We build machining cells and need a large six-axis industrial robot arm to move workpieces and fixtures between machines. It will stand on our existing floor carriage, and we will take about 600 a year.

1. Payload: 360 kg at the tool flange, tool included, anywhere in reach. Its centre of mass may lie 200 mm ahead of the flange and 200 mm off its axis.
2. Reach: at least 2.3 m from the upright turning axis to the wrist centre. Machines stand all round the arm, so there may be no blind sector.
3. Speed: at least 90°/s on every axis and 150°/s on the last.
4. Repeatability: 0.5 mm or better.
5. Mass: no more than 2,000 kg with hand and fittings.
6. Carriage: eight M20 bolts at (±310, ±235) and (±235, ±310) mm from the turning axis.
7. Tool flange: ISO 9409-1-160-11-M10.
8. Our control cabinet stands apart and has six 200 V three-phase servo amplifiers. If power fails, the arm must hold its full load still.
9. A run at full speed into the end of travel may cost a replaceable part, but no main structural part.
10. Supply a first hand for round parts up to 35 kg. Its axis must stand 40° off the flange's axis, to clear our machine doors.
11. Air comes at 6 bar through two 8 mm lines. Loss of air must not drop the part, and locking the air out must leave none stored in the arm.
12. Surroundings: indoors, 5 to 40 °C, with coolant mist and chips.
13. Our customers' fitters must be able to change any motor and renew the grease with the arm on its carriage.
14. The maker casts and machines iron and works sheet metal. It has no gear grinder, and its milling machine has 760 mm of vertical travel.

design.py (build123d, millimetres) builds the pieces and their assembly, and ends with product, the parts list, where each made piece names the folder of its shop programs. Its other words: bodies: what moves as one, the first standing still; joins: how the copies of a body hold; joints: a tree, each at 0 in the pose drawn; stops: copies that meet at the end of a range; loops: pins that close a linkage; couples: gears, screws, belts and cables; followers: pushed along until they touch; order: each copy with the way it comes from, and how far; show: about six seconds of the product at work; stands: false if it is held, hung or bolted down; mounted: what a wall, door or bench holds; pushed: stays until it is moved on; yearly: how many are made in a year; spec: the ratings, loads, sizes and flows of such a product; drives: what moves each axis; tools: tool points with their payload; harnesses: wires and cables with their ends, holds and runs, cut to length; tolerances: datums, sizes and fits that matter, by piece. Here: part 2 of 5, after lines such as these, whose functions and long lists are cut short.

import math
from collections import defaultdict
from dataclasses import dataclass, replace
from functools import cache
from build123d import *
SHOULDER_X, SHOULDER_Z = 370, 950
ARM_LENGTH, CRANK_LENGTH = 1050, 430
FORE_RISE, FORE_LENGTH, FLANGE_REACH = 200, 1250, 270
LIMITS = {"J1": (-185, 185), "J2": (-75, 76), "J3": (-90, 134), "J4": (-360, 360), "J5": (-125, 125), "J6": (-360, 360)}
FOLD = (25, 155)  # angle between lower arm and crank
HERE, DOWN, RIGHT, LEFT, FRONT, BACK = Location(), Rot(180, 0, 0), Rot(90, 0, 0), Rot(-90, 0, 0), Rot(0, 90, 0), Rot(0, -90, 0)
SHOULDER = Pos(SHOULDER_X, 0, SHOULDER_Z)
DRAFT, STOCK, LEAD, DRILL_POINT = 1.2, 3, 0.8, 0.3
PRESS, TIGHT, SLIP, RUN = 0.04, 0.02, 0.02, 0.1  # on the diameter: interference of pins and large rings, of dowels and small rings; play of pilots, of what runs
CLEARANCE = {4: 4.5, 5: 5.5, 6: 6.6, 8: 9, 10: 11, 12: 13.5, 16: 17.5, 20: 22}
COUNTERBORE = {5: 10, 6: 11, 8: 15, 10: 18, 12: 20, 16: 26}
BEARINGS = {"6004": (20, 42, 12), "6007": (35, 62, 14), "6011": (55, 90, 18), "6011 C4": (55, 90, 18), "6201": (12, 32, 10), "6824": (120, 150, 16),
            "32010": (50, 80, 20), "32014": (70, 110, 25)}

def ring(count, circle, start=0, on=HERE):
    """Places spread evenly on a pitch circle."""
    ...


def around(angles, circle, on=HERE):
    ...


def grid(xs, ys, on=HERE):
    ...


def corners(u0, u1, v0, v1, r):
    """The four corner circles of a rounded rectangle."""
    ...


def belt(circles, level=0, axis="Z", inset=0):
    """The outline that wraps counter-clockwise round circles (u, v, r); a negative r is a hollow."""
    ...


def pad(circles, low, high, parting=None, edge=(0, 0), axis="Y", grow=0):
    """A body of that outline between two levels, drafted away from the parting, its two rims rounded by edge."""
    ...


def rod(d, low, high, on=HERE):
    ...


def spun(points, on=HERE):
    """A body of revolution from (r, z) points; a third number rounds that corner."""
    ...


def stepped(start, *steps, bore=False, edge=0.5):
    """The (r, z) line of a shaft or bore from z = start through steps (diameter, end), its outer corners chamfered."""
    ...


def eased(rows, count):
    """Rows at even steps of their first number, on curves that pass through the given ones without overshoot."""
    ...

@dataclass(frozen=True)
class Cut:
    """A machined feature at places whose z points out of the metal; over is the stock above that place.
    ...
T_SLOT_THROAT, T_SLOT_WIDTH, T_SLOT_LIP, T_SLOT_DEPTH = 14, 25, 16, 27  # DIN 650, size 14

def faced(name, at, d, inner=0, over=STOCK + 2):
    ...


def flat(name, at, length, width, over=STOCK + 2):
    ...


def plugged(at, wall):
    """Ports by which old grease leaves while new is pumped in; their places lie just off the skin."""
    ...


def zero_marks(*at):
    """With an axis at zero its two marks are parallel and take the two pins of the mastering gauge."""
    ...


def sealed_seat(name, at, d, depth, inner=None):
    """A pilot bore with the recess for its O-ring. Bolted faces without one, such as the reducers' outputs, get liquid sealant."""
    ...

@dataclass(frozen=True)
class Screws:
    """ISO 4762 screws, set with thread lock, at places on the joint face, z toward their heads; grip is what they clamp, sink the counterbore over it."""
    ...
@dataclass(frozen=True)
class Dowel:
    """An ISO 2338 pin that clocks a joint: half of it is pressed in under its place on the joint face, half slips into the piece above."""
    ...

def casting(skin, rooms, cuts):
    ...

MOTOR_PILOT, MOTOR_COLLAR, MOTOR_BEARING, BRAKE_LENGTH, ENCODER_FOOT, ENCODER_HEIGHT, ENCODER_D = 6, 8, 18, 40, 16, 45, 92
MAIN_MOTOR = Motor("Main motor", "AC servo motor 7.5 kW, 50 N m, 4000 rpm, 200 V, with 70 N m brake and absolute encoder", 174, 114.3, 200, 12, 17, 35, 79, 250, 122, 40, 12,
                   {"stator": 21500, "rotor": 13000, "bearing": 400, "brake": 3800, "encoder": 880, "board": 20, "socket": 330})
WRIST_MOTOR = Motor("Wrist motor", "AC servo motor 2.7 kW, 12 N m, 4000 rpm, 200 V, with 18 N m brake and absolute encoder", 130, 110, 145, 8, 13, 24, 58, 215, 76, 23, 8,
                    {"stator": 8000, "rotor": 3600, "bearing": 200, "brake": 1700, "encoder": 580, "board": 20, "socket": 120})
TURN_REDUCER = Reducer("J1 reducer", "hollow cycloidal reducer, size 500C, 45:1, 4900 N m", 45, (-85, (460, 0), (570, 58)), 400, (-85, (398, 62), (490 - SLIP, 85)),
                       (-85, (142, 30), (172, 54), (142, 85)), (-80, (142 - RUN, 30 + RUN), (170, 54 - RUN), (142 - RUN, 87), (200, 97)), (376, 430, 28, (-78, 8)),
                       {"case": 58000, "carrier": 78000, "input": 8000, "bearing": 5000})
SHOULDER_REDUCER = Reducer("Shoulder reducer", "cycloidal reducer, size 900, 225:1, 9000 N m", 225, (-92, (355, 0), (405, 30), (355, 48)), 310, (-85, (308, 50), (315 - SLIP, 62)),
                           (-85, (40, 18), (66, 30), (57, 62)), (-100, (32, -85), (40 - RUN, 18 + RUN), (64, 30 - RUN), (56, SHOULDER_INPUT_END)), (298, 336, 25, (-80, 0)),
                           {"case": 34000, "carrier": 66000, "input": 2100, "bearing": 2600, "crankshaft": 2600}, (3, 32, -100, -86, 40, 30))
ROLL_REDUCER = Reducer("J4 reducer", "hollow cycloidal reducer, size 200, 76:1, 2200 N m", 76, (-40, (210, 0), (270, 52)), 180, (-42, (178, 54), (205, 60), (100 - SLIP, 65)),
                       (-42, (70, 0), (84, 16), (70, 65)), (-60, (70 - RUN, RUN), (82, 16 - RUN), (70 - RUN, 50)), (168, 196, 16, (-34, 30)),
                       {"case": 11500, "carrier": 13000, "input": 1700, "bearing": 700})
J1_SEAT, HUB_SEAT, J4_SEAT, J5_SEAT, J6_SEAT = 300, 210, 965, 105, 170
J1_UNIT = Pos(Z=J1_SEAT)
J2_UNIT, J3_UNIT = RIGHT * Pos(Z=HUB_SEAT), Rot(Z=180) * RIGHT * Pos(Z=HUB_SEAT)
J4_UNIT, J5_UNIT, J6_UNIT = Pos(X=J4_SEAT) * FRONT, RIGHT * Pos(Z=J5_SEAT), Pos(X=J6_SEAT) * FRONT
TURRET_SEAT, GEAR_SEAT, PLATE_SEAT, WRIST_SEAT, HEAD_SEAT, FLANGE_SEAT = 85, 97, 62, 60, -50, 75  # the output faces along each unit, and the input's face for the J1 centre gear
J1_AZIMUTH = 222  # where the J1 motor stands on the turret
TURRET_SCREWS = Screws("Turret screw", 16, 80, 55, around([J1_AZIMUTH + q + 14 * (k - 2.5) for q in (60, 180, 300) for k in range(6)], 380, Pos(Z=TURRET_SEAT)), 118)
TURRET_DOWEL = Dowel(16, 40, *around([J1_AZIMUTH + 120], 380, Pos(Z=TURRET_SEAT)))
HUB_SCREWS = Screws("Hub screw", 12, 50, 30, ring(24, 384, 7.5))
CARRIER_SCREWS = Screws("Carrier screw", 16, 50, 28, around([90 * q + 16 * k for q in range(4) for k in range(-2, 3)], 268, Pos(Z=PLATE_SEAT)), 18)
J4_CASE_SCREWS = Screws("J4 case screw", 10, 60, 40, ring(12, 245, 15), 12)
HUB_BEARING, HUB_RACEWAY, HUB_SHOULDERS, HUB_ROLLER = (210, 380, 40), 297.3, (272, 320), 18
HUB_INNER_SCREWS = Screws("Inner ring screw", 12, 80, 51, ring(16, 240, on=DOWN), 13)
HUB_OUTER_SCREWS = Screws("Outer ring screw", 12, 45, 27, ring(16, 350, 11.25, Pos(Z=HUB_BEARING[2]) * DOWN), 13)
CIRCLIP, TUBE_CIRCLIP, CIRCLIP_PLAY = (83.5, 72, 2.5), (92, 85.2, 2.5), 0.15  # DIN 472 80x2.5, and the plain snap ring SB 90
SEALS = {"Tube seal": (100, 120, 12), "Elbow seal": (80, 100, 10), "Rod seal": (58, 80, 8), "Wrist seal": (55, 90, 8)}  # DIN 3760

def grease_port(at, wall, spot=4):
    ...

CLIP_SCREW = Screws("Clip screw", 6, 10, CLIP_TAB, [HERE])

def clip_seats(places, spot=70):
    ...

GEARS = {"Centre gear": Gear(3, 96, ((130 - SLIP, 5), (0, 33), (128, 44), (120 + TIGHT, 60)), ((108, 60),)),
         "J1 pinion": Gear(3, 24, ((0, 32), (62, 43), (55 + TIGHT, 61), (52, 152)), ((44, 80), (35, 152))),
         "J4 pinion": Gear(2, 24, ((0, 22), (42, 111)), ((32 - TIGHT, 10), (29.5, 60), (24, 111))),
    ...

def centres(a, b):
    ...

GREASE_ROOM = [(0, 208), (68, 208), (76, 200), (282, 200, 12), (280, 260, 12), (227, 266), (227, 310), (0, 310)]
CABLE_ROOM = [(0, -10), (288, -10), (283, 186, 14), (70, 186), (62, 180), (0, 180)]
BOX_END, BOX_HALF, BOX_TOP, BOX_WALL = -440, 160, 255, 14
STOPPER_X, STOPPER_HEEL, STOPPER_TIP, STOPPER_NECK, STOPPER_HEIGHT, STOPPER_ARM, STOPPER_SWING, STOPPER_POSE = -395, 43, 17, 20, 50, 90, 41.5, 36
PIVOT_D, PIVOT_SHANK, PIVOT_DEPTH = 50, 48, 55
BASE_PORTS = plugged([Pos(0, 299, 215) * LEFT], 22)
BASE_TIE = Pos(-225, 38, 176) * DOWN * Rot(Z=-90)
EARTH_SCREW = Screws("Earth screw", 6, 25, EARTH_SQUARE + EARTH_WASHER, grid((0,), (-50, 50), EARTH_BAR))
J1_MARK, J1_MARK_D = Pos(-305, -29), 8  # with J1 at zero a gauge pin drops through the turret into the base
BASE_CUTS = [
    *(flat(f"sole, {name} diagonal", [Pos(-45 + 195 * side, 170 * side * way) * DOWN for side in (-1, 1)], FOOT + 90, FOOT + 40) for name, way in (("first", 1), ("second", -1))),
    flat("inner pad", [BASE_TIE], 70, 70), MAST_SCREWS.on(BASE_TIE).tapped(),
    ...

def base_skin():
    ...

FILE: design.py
@cache
def base_rooms():
    with BuildPart() as room:
        add([spun(CABLE_ROOM), spun(GREASE_ROOM), rod(84, 170, 220)])
        add(pad(corners(-BOX_HALF + BOX_WALL, BOX_HALF - BOX_WALL, 26, 180, 20), -330, -200, axis="X"))
        add(pad(corners(-BOX_HALF + BOX_WALL, BOX_HALF - BOX_WALL, 26, 222, 20), BOX_END + 22, -300, axis="X"))
        add(pad(corners(-122, 122, 45, 215, 20), BOX_END - 10, -400, axis="X"))
        add(pad(corners(-104, 104, BOX_TOP - PIVOT_DEPTH, BOX_TOP, 10), BOX_END - STOCK, STOPPER_X + 68, axis="X"), mode=Mode.SUBTRACT)
        add(rod(50, -14, STOCK, BASE_TIE), mode=Mode.SUBTRACT)
        for boss in EARTH_SCREW.at:
            add([rod(20, -24, STOCK, boss), pad([(-44, 0, 12), (0, 0, 12)], -26, -8, axis="Z").moved(boss)], mode=Mode.SUBTRACT)
    return [room.part]


def make_base():
    return casting(base_skin(), base_rooms(), BASE_CUTS + BASE_PORTS)


# ---------------------------------------------------------------- turret
TURRET_BOTTOM, DECK, CHEEK_IN, CHEEK_OUT, CHEEK_BORE = 380, 455, 232, 275, 410
TURRET_DISC = [(0, TURRET_BOTTOM - STOCK), (315, TURRET_BOTTOM - STOCK), (315, 416, 6), (274, 432, 14), (262, 452), (0, 452)]
CHEEK = [(-205, 425, 20), (60, 445, 40), (235, 390, -60), (378, 475, 25), (380, 700, 135), (SHOULDER_X, SHOULDER_Z, 258), (-458, 980, -566), (-120, 690, -130), (-185, 525, 30)]
GUSSET, GUSSET_X = [(125, 430), (236, 430), (236, 720), (222, 700)], 212
CROSS_RIB = corners(204, 258, 420, 468, 8)
J1_MOTOR_Z, J1_MOTOR_TURN = 555, 150
J1_MOTOR = Rot(Z=J1_AZIMUTH) * Pos(centres("Centre gear", "J1 pinion"), 0, J1_MOTOR_Z) * Rot(Z=J1_MOTOR_TURN - J1_AZIMUTH)
PEDESTAL = [(-70, -64, 28), (15, -112, -20), (56, -104, 18), (82, -104, 18), (62, 84, 38), (-60, 84, 38)]
DISC_RECESS = corners(-286, -252, -10, 60, 5)  # for the J1 scale
PEDESTAL_BLEND = [(414, -18), (500, 2)]
PINION_ROOM = corners(-56, 52, -62, 98, 25)
# A bearing just over the pinion's teeth takes the 2.5 kN of the mesh off the motor. It slides in a web that is bored in one set-up with the
# motor's pilot; grease passes beside the web
PINION_BEARING_Z = GEARS["J1 pinion"].outside[1][1] - GEARS["J1 pinion"].length - MOTOR_COLLAR
PINION_WEB, PINION_WEB_THICKNESS = corners(-70, 70, -80, 62, 5), 24
PINION_WEB_TOP = J1_MOTOR * Pos(Z=PINION_BEARING_Z + BEARINGS["6011"][2] + 2)
CHEEK_FACES = [SHOULDER * unit * Pos(Z=CHEEK_OUT - HUB_SEAT) for unit in (J2_UNIT, J3_UNIT)]
# The right cheek's bore sets the shoulder's axis. The left one is wider, so that its plate floats: with the crank slung, it is screwed down
# where the hub bearing puts it. Both plates are then reamed with their cheeks and dowelled
CHEEK_FLOAT = 1
CHEEK_DOWELS = [Dowel(10, 50, place) for place in around((38, 142), 450)]
# With J2 or J3 at zero, a pin from the box goes through cheek plate and cheek into the hub, and holds it while the motor is off. The holes
# are wide enough for the float of the left plate
LOCK_PIN_D, LOCK_HOLE, LOCK_DEPTH = 25, around([270], 450)[0], 26
LIFT_PADS, LIFT_PAD_Z, LIFT_PITCH = (-84, 342), 483, 33
CHEEK_BOSSES, CABLE_WINDOW = [(117, 765), (85, 691)], (87, 612, 29)
WINDOW_PAD, WINDOW_THREADS = corners(79, 124, 537, 575, 6), [(93, 556), (109, 556)]
SHOULDER_MARK, MARK_PAD_R = Rot(Y=-57), 262
# One degree past each limit of J2 and J3, a lug on the hub meets a buffer on a stopper that is screwed to a corbel of the cheek. The stopper
# holds the drive's peak (100 kN); in a run at full speed its soft steel tongue bends by about 25 mm at 150 kN, and it is renewed
STOP_X, STOP_Y, STOP_DROP, STOP_RISE, STOP_HEAD, STOP_THICKNESS, STOP_OVERRUN = 20, 148, 224, 118, 15, 40, 1
STOP_BUFFER_D, STOP_BUFFER_HEIGHT, STOP_BUFFER_STUD = 40, 15, (8, 12)
STOP_SEATS = [SHOULDER * Pos(STOP_X, side * STOP_Y, -STOP_DROP - STOP_RISE) for side in (-1, 1)]
STOP_SCREWS = Screws("Stopper screw", 20, 65, 35, grid((-52, 52), (0,)))
# No spindle head goes down between the cheeks: each stopper stands on two bosses that a long spot facer reaches from above them, the masts
# stand on the cored deck, and the deck's counterbores are cut from below, through their holes
STOP_BOSSES, BOSS_D, BOSS_HEIGHT, SPOT_FACER = STOP_SCREWS.on(*STOP_SEATS).at, 44, 4, 50
STOP_BUFFERS = [Pos(Z=STOP_RISE) * turn * Pos(Z=STOP_HEAD) for turn in (FRONT, BACK)]
CORBEL, CORBEL_BACK = [(-24, -BOSS_HEIGHT), (-24, -46), (88, -130), (88, -BOSS_HEIGHT)], -76  # from the stopper's seat: outward and up; its rear end
CORBEL_WINDOW = [(26, -42, 4), (78, -88, 4), (78, -42, 4)]
CHEEK_SCREWS = Screws("Cheek screw", 16, 50, 18, ring(12, 450, 15), 17)
COVER_FEET = {"J1 cover foot": (J1_MOTOR * Pos(0, 93), 150), "J1 cover stay": (J1_MOTOR * Pos(69, -93) * Rot(Z=180), 48)}  # place, width
FOOT_SCREWS = {name: Screws("Cover foot screw", 6, 12, 3, grid((-round(0.3 * width), round(0.3 * width)), (18,))) for name, (_, width) in COVER_FEET.items()}
# Each trunk of the harness takes up the turn of J1 on its way to a mast. It is tied low on the mast's rear edge, which keeps it under
# the sweep of the crank and the rod, and clipped at the top
MASTS, MAST_BACK, MAST_SHEET, MAST_WIDTH, MAST_HEIGHT = [Pos(x, y, DECK) * Rot(Z=-90) for x, y in ((100, -112), (0, 170))], -24, 8, 50, 335
TURRET_MAST_SCREWS = Screws("Turret mast screw", 8, 20, MAST_SHEET, grid((4,), (-13, 13)))
MAST_CLIPS = [Pos(MAST_BACK, 0, MAST_HEIGHT - 15) * face * Pos(Z=MAST_SHEET / 2) * Rot(Z=turn) for face, turn in ((BACK, 20), (FRONT, 180))]
# The dog is the stop's brake. Six screws at 45 kN each clamp it to nuts in a T-slot under the rim: at a friction of 0.1 to 0.2 it holds 16 to 32 kN m,
# more than the drive's peak. A run at full speed with 360 kg (9.6 kJ) slides it 12 to 20 degrees with the motor's brake on, and the slot
# allows 36 each way. It is then set back to the middle
DOG_R, DOG_HEIGHT, DOG_BLOCK, DOG_FOOT, DOG_WEB, DOG_GAP, DOG_PLATE = 294, 72, 42, 20, 20, 4, 80  # below its foot it is milled back by the gap from the reducer's case
DOG = Pos(DOG_R, 0, TURRET_BOTTOM) * DOWN
DOG_ANGLES, DOG_SLOT_END = [4.6 * k for k in (-3, -2, -1, 1, 2, 3)], 55
DOG_SCREWS = Screws("Dog screw", 12, 30, 8, around(DOG_ANGLES, 2 * DOG_R, Pos(X=-DOG_R)), DOG_BLOCK - 8)
DOG_OUTLINE = [(-5, -70, 18), (38, 0, 14), (-5, 70, 18), (-DOG_R, 0, 14.7 - DOG_R)]
DOG_CUTS = [flat("tip", [Pos(16, 0, DOG_HEIGHT) * Rot(Z=90)], 230, 90, DOG_PLATE - DOG_HEIGHT),
            flat("steps", [Pos(12, side * (DOG_WEB / 2 + 50), DOG_BLOCK) for side in (-1, 1)], 130, 100, DOG_HEIGHT - DOG_BLOCK),
            flat("relief", [Pos(TURN_REDUCER.case[2][0] / 2 + DOG_GAP - DOG_R - 30, 0, DOG_FOOT) * Rot(Z=90)], 240, 60, DOG_HEIGHT - DOG_FOOT), *DOG_SCREWS.clear()]
DOG_SLOT = [Cut("ways in for the T-nuts", "bore", around((-DOG_SLOT_END, DOG_SLOT_END), 2 * DOG_R, Pos(Z=TURRET_BOTTOM) * DOWN), 32, T_SLOT_DEPTH + 0.5),
            Cut("dog slot", "tee", [Pos(Z=TURRET_BOTTOM) * DOWN], 2 * DOG_R, T_SLOT_DEPTH, length=2 * DOG_SLOT_END)]
CENTRE_BEARING_Z, TUBE_SEAL_Z = 436, 458
CHEEK_CLIPS = [Pos(160, -268, 675) * RIGHT * Rot(Z=150), Pos(160, 268, 675) * LEFT * Rot(Z=-150)]
TURRET_NIPPLE = Pos(-170, -232, 480) * RIGHT


def both_cheeks(x, z, y=CHEEK_OUT):
    return [Pos(x, -y, z) * RIGHT, Pos(x, y, z) * LEFT]


TURRET_HEADS = TURRET_SCREWS.on(J1_UNIT).heads()
TURRET_HOLES = [zero_marks(*(SHOULDER * SHOULDER_MARK * Pos(0, y, MARK_PAD_R) for y in (-250, 250))),
                Cut("rim threads", "tap", [place * FRONT for place in around((-97, -90.5), 630, Pos(Z=392))], 8, 14),
                TURRET_MAST_SCREWS.on(*MASTS).tapped(), STOP_SCREWS.on(*STOP_SEATS).tapped(),
                Cut("locking holes", "drill", [face * LOCK_HOLE for face in CHEEK_FACES], LOCK_PIN_D + 0.5, CHEEK_OUT - CHEEK_IN + 1)]
TURRET_CUTS = [
    faced("underside", [Pos(Z=TURRET_BOTTOM) * DOWN], 644, 300), Cut("reducer pilot", "seat", [Pos(Z=TURRET_BOTTOM) * DOWN], 490, J1_SEAT + TURRET_SEAT - TURRET_BOTTOM, 300),
    faced("bearing boss", [Pos(Z=CENTRE_BEARING_Z) * DOWN], 200, 104), Cut("centre bearing seat", "seat", [Pos(Z=CENTRE_BEARING_Z) * DOWN], 150, 16.5, 104),
    Cut("bearing relief", "bore", [Pos(Z=CENTRE_BEARING_Z + 16.5) * DOWN], 140, TUBE_SEAL_Z - CENTRE_BEARING_Z - 16.5, 104), Cut("seal seat", "seat", [Pos(Z=TUBE_SEAL_Z) * DOWN], 120, 12, 104),
    Cut("zero hole", "ream", [J1_MARK * Pos(Z=TURRET_BOTTOM) * DOWN], J1_MARK_D, 44),
    *DOG_SLOT, flat("J1 motor seat", [J1_MOTOR], 216, 260, 14), *sealed_seat("J1 motor pilot", [J1_MOTOR], MAIN_MOTOR.pilot, 10, 96),
    Cut("pinion bearing mouth", "bore", [PINION_WEB_TOP], 95, 0, 84, over=STOCK + 1), Cut("pinion bearing seat", "seat", [PINION_WEB_TOP], 90, PINION_WEB_THICKNESS + 1, 84),
    MAIN_MOTOR.screws((45, 135, 225, 315)).on(J1_MOTOR).tapped(), *(FOOT_SCREWS[name].on(at).tapped() for name, (at, _) in COVER_FEET.items()),
    Cut("Turret screw holes", "drill", [place * DOWN for place in TURRET_SCREWS.on(J1_UNIT).at], CLEARANCE[TURRET_SCREWS.d], TURRET_SCREWS.grip + 20), *TURRET_DOWEL.slotted(J1_UNIT),
    Cut("counterbores in the deck", "groove", [head * DOWN for head in TURRET_HEADS[1:-2]], COUNTERBORE[TURRET_SCREWS.d], 18, CLEARANCE[TURRET_SCREWS.d] - 0.5),
    Cut("counterbores in the pedestal", "sink", TURRET_HEADS[:1] + TURRET_HEADS[-2:], COUNTERBORE[TURRET_SCREWS.d], over=TURRET_SCREWS.sink),
    Cut("stopper seats", "sink", STOP_BOSSES, SPOT_FACER, over=STOCK + 1),
    faced("cheek face", CHEEK_FACES, 510, CHEEK_BORE - 10, STOCK + 1.5), *(pin.tight(face) for face in CHEEK_FACES for pin in CHEEK_DOWELS),
    *(Cut("cheek bore", "seat", [face], CHEEK_BORE + wider, CHEEK_OUT - CHEEK_IN + 1, CHEEK_BORE - 2 * STOCK) for face, wider in zip(CHEEK_FACES, (0, CHEEK_FLOAT))),
    CHEEK_SCREWS.on(*CHEEK_FACES).tapped(CHEEK_OUT - CHEEK_IN), Cut("window pad threads", "tap", [p for x, z in WINDOW_THREADS for p in both_cheeks(x, z)], 8, 14, over=1),
    flat("lifting pads", [p for x in LIFT_PADS for p in both_cheeks(x, LIFT_PAD_Z)], 140, 70),
    Cut("lifting threads", "tap", [p for x in LIFT_PADS for k in (-1, 0, 1) for p in both_cheeks(x + k * LIFT_PITCH, LIFT_PAD_Z)], 16, 22),
    Cut("boss threads", "tap", [p for x, z in CHEEK_BOSSES for p in both_cheeks(x, z)], 12, 20, over=1),
    *clip_seats(CHEEK_CLIPS, 50), *grease_port(TURRET_NIPPLE, 30, 22)]


@cache
def turret_skin():
    face = CHEEK_OUT - STOCK
    with BuildPart() as skin:
        add(pad(CHEEK, -face - 10, face + 10, 0))
        add(pad([(0, 0, face), (700, 0, face)], 300, 1300, axis="Z"), mode=Mode.INTERSECT)
        flanks = [f for f in skin.faces() if abs(f.normal_at().Y) > 0.5]
        fillet([e for f in flanks for e in f.edges() if sum(e in g.edges() for g in flanks) == 1], 9)
        add([spun(TURRET_DISC), pad(CROSS_RIB, -150, 150, 0)])
        add(pad(PEDESTAL, 420 - J1_MOTOR_Z, STOCK, axis="Z").moved(J1_MOTOR))
        add(Solid.make_loft([belt(PEDESTAL, z - J1_MOTOR_Z, inset=inset) for z, inset in PEDESTAL_BLEND], True).moved(J1_MOTOR))
        for side in (-1, 1):
            add(pad([(SHOULDER_X, SHOULDER_Z, 249)], side * 245, side * (CHEEK_OUT + STOCK), 0))
            add([pad(corners(x - 56, x + 56, LIFT_PAD_Z - 24, LIFT_PAD_Z + 24, 7), side * 226, side * (CHEEK_OUT + STOCK), 0) for x in LIFT_PADS])
            add([pad(outline, side * 260, side * CHEEK_OUT, 0) for outline in (WINDOW_PAD, *([(x, z, 22)] for x, z in CHEEK_BOSSES))])
            add(pad(corners(-28, 28, 235, MARK_PAD_R + 0.5, 4), side * 226, side * (face - 2), 0).moved(SHOULDER * SHOULDER_MARK))
    return skin.part


@cache
def turret_rooms():
    with BuildPart() as between:
        add(pad([(0, 0, CHEEK_IN), (450, 0, CHEEK_IN)], DECK, 1215, edge=(16, 0), axis="Z"))
        add([pad(corners(255, 660, 434, 1215, 10), -CHEEK_IN, CHEEK_IN), pad(corners(-260, -150, -125, 125, 10), DECK, 600, axis="Z")])
        add(pad(CROSS_RIB, -CHEEK_IN - 4, CHEEK_IN + 4), mode=Mode.SUBTRACT)
        add(pad(PEDESTAL, 430 - J1_MOTOR_Z, STOCK - 0.5, axis="Z", grow=-0.5).moved(J1_MOTOR), mode=Mode.SUBTRACT)
        add(spun([(0, 440), (104, 440), (84, 475, 6), (0, 475)]), mode=Mode.SUBTRACT)
        add([rod(BOSS_D, -10, STOCK, boss) for boss in STOP_BOSSES], mode=Mode.SUBTRACT)
        for side, seat in zip((-1, 1), STOP_SEATS):
            extrude(Face(Wire.make_polygon([(CORBEL_BACK, side * y, z) for y, z in CORBEL])).moved(seat), 200, dir=(1, 0, 0), mode=Mode.SUBTRACT)
            add(pad([(side * y, z, r) for y, z, r in CORBEL_WINDOW[::side]], CORBEL_BACK - 1, CORBEL_BACK + 201, axis="X").moved(seat))
            extrude(Face(Wire.make_polygon([(GUSSET_X, side * y, z) for y, z in GUSSET])), 26, dir=(1, 0, 0), mode=Mode.SUBTRACT)
        add([pad([CABLE_WINDOW], -CHEEK_OUT, CHEEK_OUT), pad(DISC_RECESS, 424, DECK + 10, axis="Z")])
    with BuildPart() as gear_room:
        add(spun([(0, 370), (156, 370), (154, CENTRE_BEARING_Z - STOCK, 5), (52, CENTRE_BEARING_Z - STOCK), (52, 480), (0, 480)]))
        add([rod(96, 370 - J1_MOTOR_Z, 8, J1_MOTOR), pad(PINION_ROOM, 412 - J1_MOTOR_Z, -36, edge=(8, 8), axis="Z").moved(J1_MOTOR)])
        add(pad(PINION_WEB, -PINION_WEB_THICKNESS, 2, axis="Z").moved(PINION_WEB_TOP), mode=Mode.SUBTRACT)
        add(rod(84, -PINION_WEB_THICKNESS - 8, 8, PINION_WEB_TOP))
    return [between.part, gear_room.part, pad([(SHOULDER_X, SHOULDER_Z, CHEEK_BORE / 2 - STOCK)], -CHEEK_OUT - 8, CHEEK_OUT + 8)]


def make_turret():
    return casting(turret_skin(), turret_rooms(), TURRET_CUTS + TURRET_HOLES)


# ---------------------------------------------------------------- cheek plates (z = 0 on the cheek, y up)
PLATE_RIM, PLATE_CROWN, PLATE_SPIGOT = 35, 43, 12
PLATE_SKIN = [(0, -2 * STOCK), (153, -2 * STOCK), (154, -PLATE_SPIGOT - STOCK), (208, -PLATE_SPIGOT - STOCK), (209, -STOCK), (250, -STOCK), (249, PLATE_RIM, 4), (172, PLATE_RIM, 8), (154, PLATE_CROWN + STOCK), (0, PLATE_CROWN + STOCK)]
PLATE_BOSSES = around((22.5, 67.5, 112.5, 157.5), 388, Pos(Z=PLATE_RIM + 5))
PLATE_CLIPS = [place * Rot(Z=turn) for place, turn in zip(around((218, 322), 450, Pos(Z=PLATE_RIM)), (75, -75))]
UNIT_IN_PLATE = Pos(Z=HUB_SEAT - CHEEK_OUT)
PLATE_MOTOR = Pos(Z=PLATE_CROWN) * Rot(Z=-90)
PLATE_NIPPLE = Pos(0, 110, PLATE_CROWN)
PLATE_WARNING = Pos(0, -191, PLATE_RIM)  # between the motor and the locking hole
HOOD_SCREWS = Screws("Hood screw", 6, 12, 3, ring(4, 280, 45))
PLATE_BACK = Pos(Z=-PLATE_SPIGOT) * DOWN
CHEEK_PLATE_CUTS = [
    faced("spigot face", [PLATE_BACK], 430, 306), Cut("cheek spigot", "spigot", [PLATE_BACK], 506, PLATE_SPIGOT, CHEEK_BORE - 2 * RUN),
    Cut("carrier pilot", "seat", [PLATE_BACK], 315, PLATE_SPIGOT + HUB_SEAT + PLATE_SEAT - CHEEK_OUT, 90),
    Cut("grease gallery", "bore", [UNIT_IN_PLATE * Pos(Z=PLATE_SEAT) * DOWN], 240, 3, 90),
    faced("motor seat", [PLATE_MOTOR], 340, 90), *sealed_seat("motor pilot", [PLATE_MOTOR], MAIN_MOTOR.pilot, 10, 90),
    MAIN_MOTOR.screws((45, 135, 225, 315)).on(PLATE_MOTOR).tapped(), HOOD_SCREWS.on(PLATE_MOTOR).tapped(),
    *CHEEK_SCREWS.clear(), *CARRIER_SCREWS.on(UNIT_IN_PLATE).clear(),
    Cut("dowel holes", "ream", [pin.at * Pos(Z=PLATE_RIM) for pin in CHEEK_DOWELS], CHEEK_DOWELS[0].d, PLATE_RIM + 2, over=1),
    Cut("locking hole", "drill", [LOCK_HOLE * Pos(Z=PLATE_RIM)], LOCK_PIN_D + 2, PLATE_RIM + 2, over=1),
    Cut("boss threads", "tap", PLATE_BOSSES, 12, 18, over=1), Cut("lifting threads", "tap", ring(6, 450, on=Pos(Z=PLATE_RIM)), 12, 20, over=1),
    Cut("clip threads", "tap", PLATE_CLIPS, CLIP_SCREW.d, 12, over=1), *grease_port(PLATE_NIPPLE, 48)[1:]]


@cache
def cheek_plate_skin():
    with BuildPart() as skin:
        add(spun(PLATE_SKIN))
        add([spun([(0, -8), (21, -8), (17, 0, 2), (0, 0)], boss) for boss in PLATE_BOSSES])
    return skin.part


def cheek_plate_rooms():
    return [rod(90, -PLATE_SPIGOT - 2 * STOCK, PLATE_CROWN + 2 * STOCK)]


def make_cheek_plate():
    return casting(cheek_plate_skin(), cheek_plate_rooms(), CHEEK_PLATE_CUTS)


# ---------------------------------------------------------------- the hubs of lower arm and crank, along their reducers
HUB_RIM, HUB_FLANGE, HUB_FLOOR, HUB_END = 12, -38, -104, -118
HUB_SKIN = [(0, HUB_RIM + STOCK), (244, HUB_RIM + STOCK), (245, -25), (244.5, HUB_FLANGE, 5), (201, HUB_FLANGE, 8), (196, HUB_END, 22)]
# A floor shuts each reducer into a grease bath of its own; the screws through the arm's floor get liquid sealant under their heads
HUB_ROOM = [(0, HUB_RIM + 8), (174, HUB_RIM + 8), (174, -34), (183, -46), (182, HUB_FLOOR, 10), (0, HUB_FLOOR)]
# A sealed crossed roller bearing joins the two hubs into one axle. It hands the rod's force and its moment from crank to arm, and ties
# the cheeks together. Its outer ring is screwed into the crank's web, then its inner ring to the arm's boss, from the J2 reducer's room
HUB_BOSS_Y, HUB_BOSS_BORE, HUB_PILOT = -42, 184, 6
HUB_BEARING_SEAT = Pos(Y=HUB_BOSS_Y) * LEFT
STOP_LUG, STOP_LUG_R, STOP_LUG_END = 36, 244, 122
ARM_PORTS, CRANK_PORTS = (plugged([unit * Pos(0, -200, -70) * RIGHT], 25) for unit in (J2_UNIT, J3_UNIT))
ARM_HOLES, CRANK_HOLES = ([*ports, zero_marks(SHOULDER_MARK * Pos(0, y, 244.4))] for ports, y in ((ARM_PORTS, -HUB_SEAT), (CRANK_PORTS, HUB_SEAT)))


def hub_cuts(unit):
    rim, cored = unit * Pos(Z=HUB_RIM), 2 * HUB_ROOM[1][0]
    return [faced("hub rim", [rim], 500, cored - STOCK), Cut("flange recess", "bore", [rim], CHEEK_BORE, HUB_RIM, cored),
            *sealed_seat("reducer pilot", [unit], SHOULDER_REDUCER.pilot, 40, cored), HUB_SCREWS.on(unit).tapped(),
            Cut("locking hole", "drill", [rim * LOCK_HOLE], LOCK_PIN_D + 1.5, LOCK_DEPTH)]


def stop_lugs(joint, side):
    """Each lug is drawn against its buffer, and turned back by the angle at which it arrives there."""
    for way, limit in zip((-1, 1), LIMITS[joint]):
        near, far = sorted(STOP_X + way * (STOP_HEAD + STOP_BUFFER_HEIGHT + along) for along in (5, STOP_LUG - 5))
        outline = [(x, -math.sqrt(r * r - x * x), 5) for x, r in ((near, STOP_LUG_R - 5), (far, STOP_LUG_R - 5), (far, 192), (near, 192))]
        yield pad(outline, side * STOP_LUG_END, side * (HUB_SEAT + HUB_FLANGE + 6), side * HUB_SEAT).moved(Rot(Y=-limit - way * STOP_OVERRUN))


# ---------------------------------------------------------------- lower arm
ARM_HALF, ARM_PARTING, FORK_HALF, EYE_FACE = 215, -185, 150, 224
# Rows: height, back, front, left flank. Above the hub the back gives way to the crank at the end of the fold.
ARM_ROWS = [(60, -92, 165, -108), (150, -84, 165, -72), (224, -75, 165, -42), (282, -84, 165, 105), (338, -88, 165, 186), (410, -91, 165, 214),
            (480, -92, 165, 215), (590, -92, 165, 215), (680, -92, 153, 215), (1050, -85, 85, 215)]
ARM_ROOM_ROWS = [(170, -67, 151, -86), (237, -61, 151, -50), (297, -71, 151, 100), (348, -74, 151, 172), (415, -77, 151, 200),
                 (480, -78, 151, 201), (590, -78, 151, 201), (680, -78, 139, 201), (965, -73, 86, 201)]
FORK = [(-130, 600, 40), (25, 790, -60), (170, 885, 30), (120, 1140, 30), (-130, 1140, 40)]
ARM_BOSSES = [(-50, 712), (4, 799), (40, 661), (94, 748), (-35, 292), (47, 284)]
LEG_HOLE, BACK_HOLE = (5, 915, 28), (-95, 460, 38)
ELBOW_EYES = both_cheeks(0, ARM_LENGTH, EYE_FACE)
ELBOW_BEARING_Y, ELBOW_SEAL_Y = 185, 156
ELBOW_CAP_SCREWS = Screws("Elbow cap screw", 5, 12, 3, ring(4, 148, 45), 5)
# Each eye has a port on either side of its bearing; an M10x1 nipple from the box takes the inner plug's place while grease is pumped in
ELBOW_PORTS = plugged([Pos(0, side * y, ARM_LENGTH + r) for side, r in ((-1, 91.2), (1, 83.8)) for y in (175, 213.5)], 42)
ARM_BACK = Pos(X=-87) * BACK  # x up the arm, y to the left
GUARD_POST = 46
GUARD_SCREWS = Screws("Guard screw", 6, 60, GUARD_POST + 4, grid((410, 510), (-150, -95), ARM_BACK))
ARM_CLIPS = [place * Rot(Z=-90) for place in grid((370, 550), (-38,), ARM_BACK)]
# Half a degree past each end of the fold, an eye of the rod meets a buffer on a soft steel cup that stands on a rib of the arm. The cup holds
# the drive's peak and the weight (65 kN); in a run at full speed it folds up by 20 mm at 110 kN, which with the buffer takes 2.5 kJ, and is
# renewed with the rod's bearings. The castings stay apart for those 4 degrees
ROD_Y, ROD_EYE_R, FOLD_OVERRUN = 65, 60, 0.5
FOLD_STOP_D, FOLD_STOP_WALL, FOLD_STOP_HEIGHT, FOLD_STOP_END, FOLD_STOP_SEAT, FOLD_STOP_Z = 48, 3, 43, 10, 6, 397
FOLD_STOP_TOP = Pos(Z=FOLD_STOP_HEIGHT)
FOLD_STOP_X = round(ROD_EYE_R + 1 + STOP_BUFFER_HEIGHT + FOLD_STOP_HEIGHT - CRANK_LENGTH * math.sin(math.radians(FOLD[0] - FOLD_OVERRUN)))
FOLD_STOPS = [Pos(FOLD_STOP_X, ROD_Y, z) * BACK for z in (FOLD_STOP_Z, ARM_LENGTH - FOLD_STOP_Z)]
FOLD_POCKET, FOLD_BOSS, FOLD_RIB = 68, [(0, -20), (42, -20, 10), (54, 22), (0, 22)], corners(-100, 25, 250, 860, 10)
ARM_SPIGOT = HUB_BEARING_SEAT * Pos(Z=HUB_PILOT)
ARM_CUTS = [
    *hub_cuts(J2_UNIT),
    faced("spigot face", [ARM_SPIGOT], HUB_SHOULDERS[0] + 4, HUB_BOSS_BORE - 4), Cut("bearing spigot", "spigot", [ARM_SPIGOT], HUB_SHOULDERS[0] + 4, HUB_PILOT, HUB_BEARING[0] - SLIP),
    *HUB_INNER_SCREWS.on(HUB_BEARING_SEAT).clear(),
    faced("eye face", ELBOW_EYES, 190, 94), Cut("elbow bearing seat", "seat", ELBOW_EYES, 110 - PRESS, EYE_FACE - ELBOW_BEARING_Y, 94),
    Cut("seal seat", "seat", both_cheeks(0, ARM_LENGTH, ELBOW_BEARING_Y), 100, ELBOW_BEARING_Y - ELBOW_SEAL_Y, 94), ELBOW_CAP_SCREWS.on(*ELBOW_EYES).tapped(),
    Cut("boss threads", "tap", [Pos(x, -ARM_HALF - 7, z) * RIGHT for x, z in ARM_BOSSES], 10, 12, over=1),
    Cut("guard spot faces", "sink", GUARD_SCREWS.at, 20, over=7), GUARD_SCREWS.tapped(14), *clip_seats(ARM_CLIPS),
    Cut("fold stop pockets", "bore", FOLD_STOPS, FOLD_POCKET, over=31), Cut("fold stop seats", "seat", FOLD_STOPS, FOLD_STOP_D, FOLD_STOP_SEAT)]


def arm_loft(rows, right, r):
    sections = []
    for z, back, front, left in eased(rows, 34):
        lean = (left - right - 2 * r) * math.tan(math.radians(DRAFT))
        sections.append(belt([(back + r, right + r, r), (front - r, right + r, r), (front - r - lean, left - r, r), (back + r + lean, left - r, r)], z))
    return Solid.make_loft(sections)


@cache
def arm_skin():
    boss_r, boss_end = HUB_SHOULDERS[0] / 2, -HUB_SEAT - HUB_BOSS_Y - HUB_PILOT - STOCK
    with BuildPart() as skin:
        add(arm_loft(ARM_ROWS, -ARM_HALF, ARM_HALF + ARM_PARTING))
        add(spun([*HUB_SKIN, (boss_r + 2, HUB_END, 10), (boss_r, boss_end), (0, boss_end)], J2_UNIT * Rot(Z=-90)))
        add(list(stop_lugs("J2", -1)))
        add(pad([(0, ARM_LENGTH, 91)], -EYE_FACE - STOCK, EYE_FACE + STOCK, ARM_PARTING))
        add([spun([(0, -12), (20, -12), (14, 7, 3), (0, 7)], Pos(x, -ARM_HALF, z) * RIGHT) for x, z in ARM_BOSSES])
    return skin.part


@cache
def arm_rooms():
    with BuildPart() as hollow:
        add(arm_loft(ARM_ROOM_ROWS, 14 - ARM_HALF, 16))
        add(pad(FORK, -FORK_HALF - 14, FORK_HALF + 14, grow=14), mode=Mode.SUBTRACT)
        add(spun([(0, 0), (215, 0), (215, -36), (197, -50), (193, -110), (0, -110)], J2_UNIT * Rot(Z=-90)), mode=Mode.SUBTRACT)
        add([pad(FOLD_RIB, ROD_Y - 7, ROD_Y + 7), *(spun(FOLD_BOSS, stop) for stop in FOLD_STOPS)], mode=Mode.SUBTRACT)
        add([pad([LEG_HOLE], -180, 180), pad([BACK_HOLE], -100, -60, axis="X")])
    fork = pad(FORK, -FORK_HALF, FORK_HALF, edge=(14, 14))
    boss_room = pad([(0, 0, HUB_BOSS_BORE / 2)], -HUB_SEAT - HUB_END - 1, HUB_BOSS_Y + HUB_PILOT + 8, edge=(10, 0))
    return [hollow.part, fork, pad([(0, ARM_LENGTH, 47)], -EYE_FACE - 8, EYE_FACE + 8), spun(HUB_ROOM, J2_UNIT), boss_room]


def make_lower_arm():
    return casting(arm_skin(), arm_rooms(), ARM_CUTS + ARM_HOLES + ELBOW_PORTS)


# ---------------------------------------------------------------- crank and rod
ROD_EYE, ROD_HALF, ROD_DEPTH = 35, 22, 42
LUG_IN, LUG_OUT = 37, 97  # the faces of the crank and of the elbow's ear, from the rod's middle
# Each pin is pressed into a seat nearly as long as it is wide. At full reach the rod's 42 kN press on the seat's edge with 95 MPa, about the fit's
# own pressure, and the 96 kN of the drive's peak with 215 MPa. The fit takes 85 to 160 kN, and a hollow ram on an M20 stud gives 230: standing on
# the rod's eye, with a forked packing between eye and lug, it draws the pin in cold; standing on the lug, it pulls it out by the head
ROD_PIN_D, PIN_SEAT, PIN_FIT, PIN_HEAD, PIN_HEAD_HEIGHT = 50, 60, 0.09, 64, 3
PIN_THREAD, PIN_THREAD_DEPTH, PIN_PLUG_LENGTH = 20, 30, 20
CRANK_WEB = [(-CRANK_LENGTH, 0, 60), (-520, -520, -445), (-132, -180, 65), (0, -40, 160), (-252, 165, -150)]
CRANK_POCKETS = [[(-318, -58, 14), (-196, -116, 14), (-222, -56, 16), (-264, -44, 16)], [(-222, -158, 9), (-164, -207, 10), (-142, -200, 10), (-152, -183, 9)]]
CRANK_BEVEL = [(CRANK_LENGTH + 24, -7), (CRANK_LENGTH + 72, -7), (CRANK_LENGTH + 72, 21)]  # the tip passes the J1 motor's cover
CRANK_EAR = [(-282, 30, 38), (-205, -25, 30), (-200, 72, 30)]
CRANK_NECK_R, CRANK_NECK_BORE = 104, 84  # the rod passes it at the end of the fold
CRANK_NECK = [(CRANK_NECK_R, HUB_END, 10), (CRANK_NECK_R, -200), (0, -200)]
CRANK_PIN = Pos(-CRANK_LENGTH, ROD_Y, 0) * LEFT  # z toward the cap
CRANK_SEAT = HUB_BEARING_SEAT * Pos(Z=HUB_BEARING[2]) * DOWN
# The hub bearing lies in a recess of the web, on a round flange; a doubler on the web's left face makes up for the recess
CRANK_RECESS, CRANK_SEAT_RIM, CRANK_FLANGE_DEPTH = [[(0, 0, 198)], corners(-50, 150, -260, -100, 10)], 9, 38
CRANK_FLANGE = [(0, STOCK), (186, STOCK), (187, CRANK_SEAT_RIM), (201.5, CRANK_SEAT_RIM), (202, -2), (201, -CRANK_FLANGE_DEPTH, 5), (150, -CRANK_FLANGE_DEPTH, 20),
                (CRANK_NECK_R, -26, 10), (CRANK_NECK_R, -50), (0, -50)]
CRANK_DOUBLER_END = [(0, 0), (60, 0), (66, 20), (110, 37), (0, 37)]  # round the rod's eye
CRANK_BLEND = [(-255, -5, 8), (-180, 0, 8), (-178, 72, 8), (-226, 47, -30)]  # it leads the web's upper edge into the flange


def lug_cuts(pin):
    outer = pin * Pos(Z=-LUG_OUT) * DOWN
    return [faced("lug face", [pin * Pos(Z=-LUG_IN)], 124), Cut("pin head recess", "bore", [outer], PIN_HEAD + 1, PIN_HEAD_HEIGHT, over=1),
            Cut("pin seat", "seat", [outer * Pos(Z=-PIN_HEAD_HEIGHT)], PIN_SEAT, LUG_OUT - LUG_IN)]


CRANK_CUTS = [
    *hub_cuts(J3_UNIT), *lug_cuts(CRANK_PIN),
    faced("seat rim", [CRANK_SEAT * Pos(Z=HUB_PILOT)], HUB_BEARING[1] + 8, HUB_BEARING[1] - 2 * STOCK),
    Cut("hub bearing seat", "seat", [CRANK_SEAT * Pos(Z=HUB_PILOT)], HUB_BEARING[1], HUB_PILOT, 2 * CRANK_NECK_BORE),
    Cut("inner ring relief", "bore", [CRANK_SEAT], HUB_SHOULDERS[1], 1.5, 2 * CRANK_NECK_BORE), HUB_OUTER_SCREWS.on(HUB_BEARING_SEAT).tapped(),
    Cut("range stop threads", "tap", around(range(105, 166, 15), 440, Pos(Y=HUB_SEAT + HUB_FLANGE) * RIGHT), 12, 18, over=1)]


@cache
def crank_skin():
    low, high, seat = ROD_Y - LUG_OUT, ROD_Y - LUG_IN, CRANK_SEAT.position.Y
    with BuildPart() as skin:
        add(pad(CRANK_WEB, low, high - 8, 0, (5, 5)))
        add(pad(CRANK_WEB, 0, seat + CRANK_FLANGE_DEPTH, 0, (0, 4), grow=-6) - spun(CRANK_DOUBLER_END, Pos(-CRANK_LENGTH) * LEFT))
        add(pad(CRANK_BLEND, 0, seat + CRANK_FLANGE_DEPTH, 0, (0, 4)))
        add([pad(outline, low - 5, seat - CRANK_SEAT_RIM, low - 5, (0, 3)) for outline in CRANK_RECESS], mode=Mode.SUBTRACT)
        add(rod(HUB_BEARING[1], -60, 60, CRANK_SEAT), mode=Mode.SUBTRACT)
        add([pad(pocket, low - 5, low + 26, low - 5, (0, 6)) for pocket in CRANK_POCKETS], mode=Mode.SUBTRACT)
        add(spun(CRANK_BEVEL, Pos(Y=low) * LEFT), mode=Mode.SUBTRACT)
        add(pad([(-CRANK_LENGTH, 0, 57)], 5, high + STOCK, 0))
        add(spun([*HUB_SKIN, *CRANK_NECK], J3_UNIT))
        add([pad(CRANK_EAR, HUB_SEAT + HUB_FLANGE, HUB_SEAT - 14), *stop_lugs("J3", 1)])
        add(spun(CRANK_FLANGE, CRANK_SEAT))
    return skin.part


def crank_rooms():
    mouth, floor = CRANK_SEAT.position.Y - 8, HUB_SEAT + HUB_END
    return [spun(HUB_ROOM, J3_UNIT), spun([(0, mouth), (CRANK_NECK_BORE, mouth), (CRANK_NECK_BORE, floor, 10), (0, floor)], LEFT)]


def make_crank():
    return casting(crank_skin(), crank_rooms(), CRANK_CUTS + CRANK_HOLES)


ROD_PIVOTS = [Pos(Y=ROD_Y) * LEFT, Pos(0, ROD_Y, ARM_LENGTH) * RIGHT]  # z toward the cap
ROD_SHOULDER = (-CIRCLIP[2] / 2, CIRCLIP[2] / 2)  # each eye is bored straight through; a circlip parts its two cups
ROD_EYES = [Pos(0, ROD_Y, z) * LEFT for z in (0, ARM_LENGTH)]
ROD_PORTS = plugged([pivot * Rot(Z=15) * Pos(-ROD_EYE_R - 0.7, 0, z) * BACK for pivot in ROD_PIVOTS for z in (-22.5, 24)], 21)  # on either side of the bearings
ROD_CAP_SCREWS = Screws("Rod cap screw", 5, 12, 3, ring(4, 102, 45), 5)

ROD_CUTS = [
    faced("eye face", [eye * turn * Pos(Z=ROD_EYE) for eye in ROD_EYES for turn in (DOWN, HERE)], 134, 66),
    Cut("far mouth", "seat", [eye * DOWN * Pos(Z=ROD_EYE) for eye in ROD_EYES], 80, 10, 66),
    Cut("cup seat", "seat", [eye * Pos(Z=ROD_EYE) for eye in ROD_EYES], 80 - PRESS, 2 * ROD_EYE - 8, 66),
    Cut("circlip groove", "groove", [eye * Pos(Z=(CIRCLIP[2] + CIRCLIP_PLAY) / 2) for eye in ROD_EYES], CIRCLIP[0], CIRCLIP[2] + CIRCLIP_PLAY, 79),
    ROD_CAP_SCREWS.on(*(pivot * Pos(Z=ROD_EYE) for pivot in ROD_PIVOTS)).tapped()]


@cache
def rod_skin():
    blend, run = 200, 96
    waist = [(side * (ROD_DEPTH + blend), z, -blend) for side, z in ((1, run), (1, ARM_LENGTH - run), (-1, ARM_LENGTH - run), (-1, run))]
    with BuildPart() as skin:
        add(pad([(0, 0, ROD_EYE_R - 2), *waist[:2], (0, ARM_LENGTH, ROD_EYE_R - 2), *waist[2:]], ROD_Y - ROD_HALF, ROD_Y + ROD_HALF, ROD_Y, (7, 7)))
        add([pad([(0, z, ROD_EYE_R + 1)], ROD_Y - ROD_EYE - STOCK, ROD_Y + ROD_EYE + STOCK, ROD_Y) for z in (0, ARM_LENGTH)])
    return skin.part


def rod_rooms():
    return [rod(66, -ROD_EYE - 8, ROD_EYE + 8, pivot) for pivot in ROD_PIVOTS]


def make_link_rod():
    return casting(rod_skin(), rod_rooms(), ROD_CUTS + ROD_PORTS)


# ---------------------------------------------------------------- elbow casing (origin on the elbow axis)
CASING_HALF, CASING_FRONT, CASING_BACK, CASING_TOP, TAIL_TOP = 143, 50, -130, 362, 77
ELBOW_PIN_D, ELBOW_SEATS, FOREARM_PILOT = 70, (74, 72), 150  # the stepped pin enters both its seats at once, as far as its collar
ROLL_AXIS = Pos(Z=FORE_RISE) * FRONT
TAIL = [(-272, -14, 30), (0, 0, 62), (22, 120, 20), (-100, 120, 20), (-142, 90, -18), (-282, 52, 20)]
TAIL_CHANNEL = corners(-330, -66, -90, 50, 20)
EAR = [(-CRANK_LENGTH, 0, 60), (-190, 8, 52)]
EAR_PAD, EAR_INSIDE = [(-CRANK_LENGTH, 0, 55), (-365, 2, 42)], ROD_Y + ROD_HALF + 6
# The ear is dished for the rod's eye, and a gusset leads its root into the tail's roof with a wide radius
EAR_DISH = [(0, 0), (76, 0), (76, LUG_IN + STOCK, 14), (0, LUG_IN + STOCK)]
EAR_GUSSET, EAR_GUSSET_Z = [(-292, 14, 6), (-292, 110, 6), (-376, 108, 10), (-370, 24, -70)], (32, 58)
MOTOR_PLATE = [(-126, 108, 22), (126, 108, 22), (126, 204, 22), (48, 336, 22), (-48, 336, 22), (-126, 204, 22)]
GEAR_ROOM = [(0, -107), (133, -107, 4), (133, -20, 10), (110, 18, 8), (72, 18), (72, 60), (0, 60)]
EAR_PIN = Pos(-CRANK_LENGTH, ROD_Y, 0) * RIGHT
MOTOR_BEARINGS = {"J4": (0, 270), "J5": (120, 90), "J6": (240, 270)}  # where each motor stands round the forearm's axis, and the side of its sockets
WRIST_MOTORS = {joint: Pos(CASING_BACK, 0, FORE_RISE) * BACK * Rot(Z=angle) * Pos(X=centres("J4 gear", "J4 pinion")) * Rot(Z=side - angle) for joint, (angle, side) in MOTOR_BEARINGS.items()}
# The long J4 pinion carries a bearing under its teeth, which runs on a pin in the front wall, reamed in one set-up with the forearm's pilot
PINION_PIN = Dowel(BEARINGS["6201"][0], 40, WRIST_MOTORS["J4"] * Pos(Z=-MOTOR_COLLAR - GEARS["J4 pinion"].length - 4))
PINION_WALL = CASING_FRONT - PINION_PIN.at.position.X
PINION_BOSS = [(0, FORE_RISE + centres("J4 gear", "J4 pinion"), 14), (0, FORE_RISE + 130, 14)]
WRIST_MOTOR_SCREWS = WRIST_MOTOR.screws((45, 135, 225, 315)).on(*WRIST_MOTORS.values())
FOREARM_FLANGE, FOREARM_WASHER = 27.5, (24, 13, 2.5)  # ISO 7089; at 45 kN a washer presses on the milled aluminium with 145 MPa
FOREARM_SCREWS = Screws("Forearm screw", 12, 50, FOREARM_FLANGE + FOREARM_WASHER[2], ring(16, 256, 11.25, Pos(X=CASING_FRONT) * FRONT))
FOREARM_DOWEL = Dowel(10, 20, *around([180], 256, Pos(X=CASING_FRONT) * FRONT))
TRAY_SCREWS = Screws("Tray screw", 6, 30, 23, grid((-275, -225), (-55, 20), Pos(Z=TAIL_TOP) * DOWN), 5)
DECK_POST = 36
DECK_SCREWS = Screws("Deck screw", 10, 60, DECK_POST + 6, grid((-85, 20), (-35, 35), Pos(Z=CASING_TOP)))
TAIL_CLIP = Pos(-180, -36, 52) * DOWN * Rot(Z=90)
CASING_WARNINGS = [Pos(CASING_BACK, y, 240) * BACK * Rot(Z=90) for y in (-92, 92)]  # between the upper motor and the lower two
CASING_NIPPLE, CASING_PORTS = Pos(-30, -148, FORE_RISE) * RIGHT, plugged([Pos(-40, 152, FORE_RISE) * LEFT], 24)
CASING_CUTS = [
    faced("forearm seat", [ROLL_AXIS * Pos(Z=CASING_FRONT)], 306, 140, 18), *sealed_seat("forearm pilot", [ROLL_AXIS * Pos(Z=CASING_FRONT)], FOREARM_PILOT, 34),
    FOREARM_SCREWS.on(Pos(Z=FORE_RISE)).tapped(), FOREARM_DOWEL.tight(Pos(Z=FORE_RISE)),
    faced("pin boss", both_cheeks(0, 0, CASING_HALF), 124, 64, 8), *(Cut("pin seat", "seat", [boss], d, 58, 64) for boss, d in zip(both_cheeks(0, 0, CASING_HALF), ELBOW_SEATS)), *lug_cuts(EAR_PIN),
    Cut("equipment threads", "tap", [Pos(x, STOCK - CASING_HALF, z) * RIGHT for x, z in ((-110, 51), (-197, 23))], 16, 26, over=1), *grease_port(CASING_NIPPLE, 20),
    Cut("small equipment thread", "tap", [Pos(-50, STOCK - CASING_HALF, 53) * RIGHT], 12, 20, over=1),
    flat("motor seats", [Pos(CASING_BACK, 0, 233) * BACK], 290, 350), *sealed_seat("motor pilot", list(WRIST_MOTORS.values()), WRIST_MOTOR.pilot, 9, 84),
    WRIST_MOTOR_SCREWS.tapped(), replace(PINION_PIN.tight(), name="pinion pin seat", at=[PINION_PIN.at * Pos(Z=-PINION_WALL) * DOWN], depth=PINION_WALL + 2),
    flat("deck pad", [Pos(-32, 0, CASING_TOP)], 170, 130), DECK_SCREWS.tapped(), flat("tray pad", [Pos(-245, 0, TAIL_TOP)], 120, 310), *TRAY_SCREWS.clear(),
    *clip_seats([TAIL_CLIP])]


def ear_gusset():
    return pad(EAR_GUSSET, *EAR_GUSSET_Z, edge=(3, 3), axis="Z")


@cache
def casing_skin():
    with BuildPart() as skin:
        add(pad(TAIL, STOCK - CASING_HALF, CASING_HALF - STOCK, 0, (10, 10)))
        add(spun([(0, -124), (151, -124, 14), (151, CASING_FRONT + STOCK, 6), (0, CASING_FRONT + STOCK)], ROLL_AXIS))
        add(pad(MOTOR_PLATE, CASING_BACK - STOCK, -92, edge=(0, 12), axis="X"))
        add(pad([(0, 0, 50)], -CASING_HALF - STOCK, CASING_HALF + STOCK, 0))
        add([pad(EAR, ROD_Y + LUG_IN + STOCK, CASING_HALF + 2, 0, (0, 3)), pad(EAR_PAD, CASING_HALF, ROD_Y + LUG_OUT, 0, (0, 5))])
        add([pad(EAR, EAR_INSIDE, ROD_Y + LUG_IN + STOCK), ear_gusset()])
        add(spun(EAR_DISH, EAR_PIN * DOWN), mode=Mode.SUBTRACT)
        add(pad([(-CRANK_LENGTH, 0, 57)], ROD_Y + LUG_IN - STOCK, ROD_Y + LUG_IN + 10))
        add(pad(corners(-104, 40, 325, CASING_TOP + STOCK + 1, 6), -52, 52, 0, (4, 4)))
        add(pad(corners(-290, -200, 55, TAIL_TOP + STOCK + 1, 6), -108, 108, 0))
    return skin.part


@cache
def casing_rooms():
    with BuildPart() as gear_room:
        add(spun(GEAR_ROOM, ROLL_AXIS))
        add([rod(84, -30, 8, seat) for seat in WRIST_MOTORS.values()])
        add(pad(PINION_BOSS, PINION_PIN.at.position.X, 30, axis="X"), mode=Mode.SUBTRACT)
    pin_room = spun([(0, -152), *stepped(-152, (64, -88), (80, 88), (64, 152), edge=0), (0, 152)], LEFT)
    return [gear_room.part, pin_room, pad(TAIL_CHANNEL, -118, EAR_INSIDE, edge=(10, 0)) - ear_gusset()]


def make_elbow_casing():
    return casting(casing_skin(), casing_rooms(), CASING_CUTS + CASING_PORTS)


# ---------------------------------------------------------------- forearm (along x, from above the elbow axis)
FOREARM_START = 38
# The bearing that locates the J4 tube lies between a shoulder and a circlip. It goes into the warmed forearm 0.06 tight, so that the aluminium
# still grips it at 80 C; its C4 clearance allows for that fit when cold
ROLL_BEARING_X, ROLL_BEARING_FIT = 47, 0.06
ROLL_BEARING_END = ROLL_BEARING_X + BEARINGS["6011 C4"][2]
BULKHEAD = 890  # with its seal it keeps the grease in the J4 reducer
FOREARM_SKIN = [(0, FOREARM_START - STOCK), (78, FOREARM_START - STOCK), (79, CASING_FRONT - STOCK), (143, CASING_FRONT - STOCK), (143, 80.5, 2), (103, 80.5, 10), (93, 160, 200),
                (93, 810, 160), (112, 875, 120), (149, 925, 30), (149, J4_SEAT + STOCK), (0, J4_SEAT + STOCK)]
FOREARM_ROOM = [(0, 28), (40, 28), (40, 72), (78, 86, 10), (76, 160), (76, 815, 100), (92, BULKHEAD - 20, 6),
                (40, BULKHEAD - 20), (40, BULKHEAD + STOCK), (102, BULKHEAD + STOCK, 4), (102, J4_SEAT + 10), (0, J4_SEAT + 10)]
FOREARM_PADS = [Pos(x, 0, 100) for x in (345, 545, 745)]
CLAMP_SCREWS = Screws("Clamp screw", 6, 16, 6, grid((0,), (-24, 24)))
FOREARM_REAR = Pos(X=FOREARM_START) * BACK
FOREARM_NIPPLE, FOREARM_PORTS = Pos(905, 0, -141) * DOWN, plugged([Pos(892, 0, 126) * Rot(Y=-36)], 38)
BELL_PAD = corners(935, J4_SEAT - 3, -155, -140, 4)  # under the bell, for the J4 scale
FOREARM_HOLES = [*FOREARM_PORTS, zero_marks(Pos(J4_SEAT - 12, 0, 149)), Cut("rim thread", "tap", [Pos(X=64) * Rot(X=112.5) * Pos(Z=143)], 8, 12)]
FOREARM_CUTS = [
    faced("spigot face", [FOREARM_REAR], 170, 78), Cut("spigot", "spigot", [FOREARM_REAR], 294, CASING_FRONT - FOREARM_START, FOREARM_PILOT - RUN / 2),
    Cut("shaft bearing seat", "seat", [FOREARM_REAR], 90 - ROLL_BEARING_FIT, ROLL_BEARING_END - FOREARM_START, 80),
    Cut("circlip groove", "groove", [Pos(X=ROLL_BEARING_X - TUBE_CIRCLIP[2] - CIRCLIP_PLAY) * BACK], TUBE_CIRCLIP[0], TUBE_CIRCLIP[2] + CIRCLIP_PLAY, 89),
    Cut("flange holes", "drill", [place * DOWN for place in FOREARM_SCREWS.at], CLEARANCE[12], FOREARM_FLANGE + STOCK + 1), FOREARM_DOWEL.loose(),
    Cut("washer face", "undercut", [Pos(X=CASING_FRONT + FOREARM_FLANGE) * BACK], 288, 6, 229),
    faced("reducer seat", [J4_UNIT], 312, 200), *sealed_seat("reducer pilot", [J4_UNIT], ROLL_REDUCER.pilot, 44), J4_CASE_SCREWS.on(J4_UNIT).tapped(),
    faced("bulkhead", [Pos(X=BULKHEAD) * FRONT], 130, 80), Cut("seal seat", "seat", [Pos(X=BULKHEAD) * FRONT], *SEALS["Wrist seal"][1:], 80),
    flat("clamp pads", FOREARM_PADS, 60, 90), CLAMP_SCREWS.on(*FOREARM_PADS).tapped(), *grease_port(FOREARM_NIPPLE, 45)]


@cache
def forearm_skin():
    with BuildPart() as skin:
        add(spun(FOREARM_SKIN, FRONT * Rot(Z=90)))
        add([pad(corners(-18, 18, -30, STOCK + 1, 5), -36, 36, 0, (3, 3)).moved(place) for place in FOREARM_PADS])
        add([spun([(0, -30), (26, -30), (15, STOCK), (0, STOCK)], FOREARM_NIPPLE), pad(BELL_PAD, -20, 20, 0, (2, 2))])
    return skin.part


def forearm_rooms():
    return [spun(FOREARM_ROOM, FRONT)]


def make_forearm():
    return casting(forearm_skin(), forearm_rooms(), FOREARM_CUTS + FOREARM_HOLES)


# ---------------------------------------------------------------- wrist body and tilting housing (origin at the wrist centre)
WRIST_BACK = J4_SEAT + WRIST_SEAT - FORE_LENGTH
HEAD_R, HEAD_RIGHT, HEAD_LEFT, HEAD_FRONT = 78, J5_SEAT + HEAD_SEAT, 75, 62
WRIST_NECK = [(0, WRIST_BACK - STOCK), (105, WRIST_BACK - STOCK), (105, -205, 4), (55, -168, 30), (55, -40), (0, -40)]
TUBE_BEARING_X, PIVOT_BEARING_Y = -86, 48
WRIST_BODY_PORTS = plugged([Pos(0, 28, -HEAD_R) * DOWN], 44)
WRIST_BODY_HOLES = [*WRIST_BODY_PORTS, zero_marks(Pos(WRIST_BACK + 8, 0, 105), Pos(0, 60, HEAD_R - 1.2))]
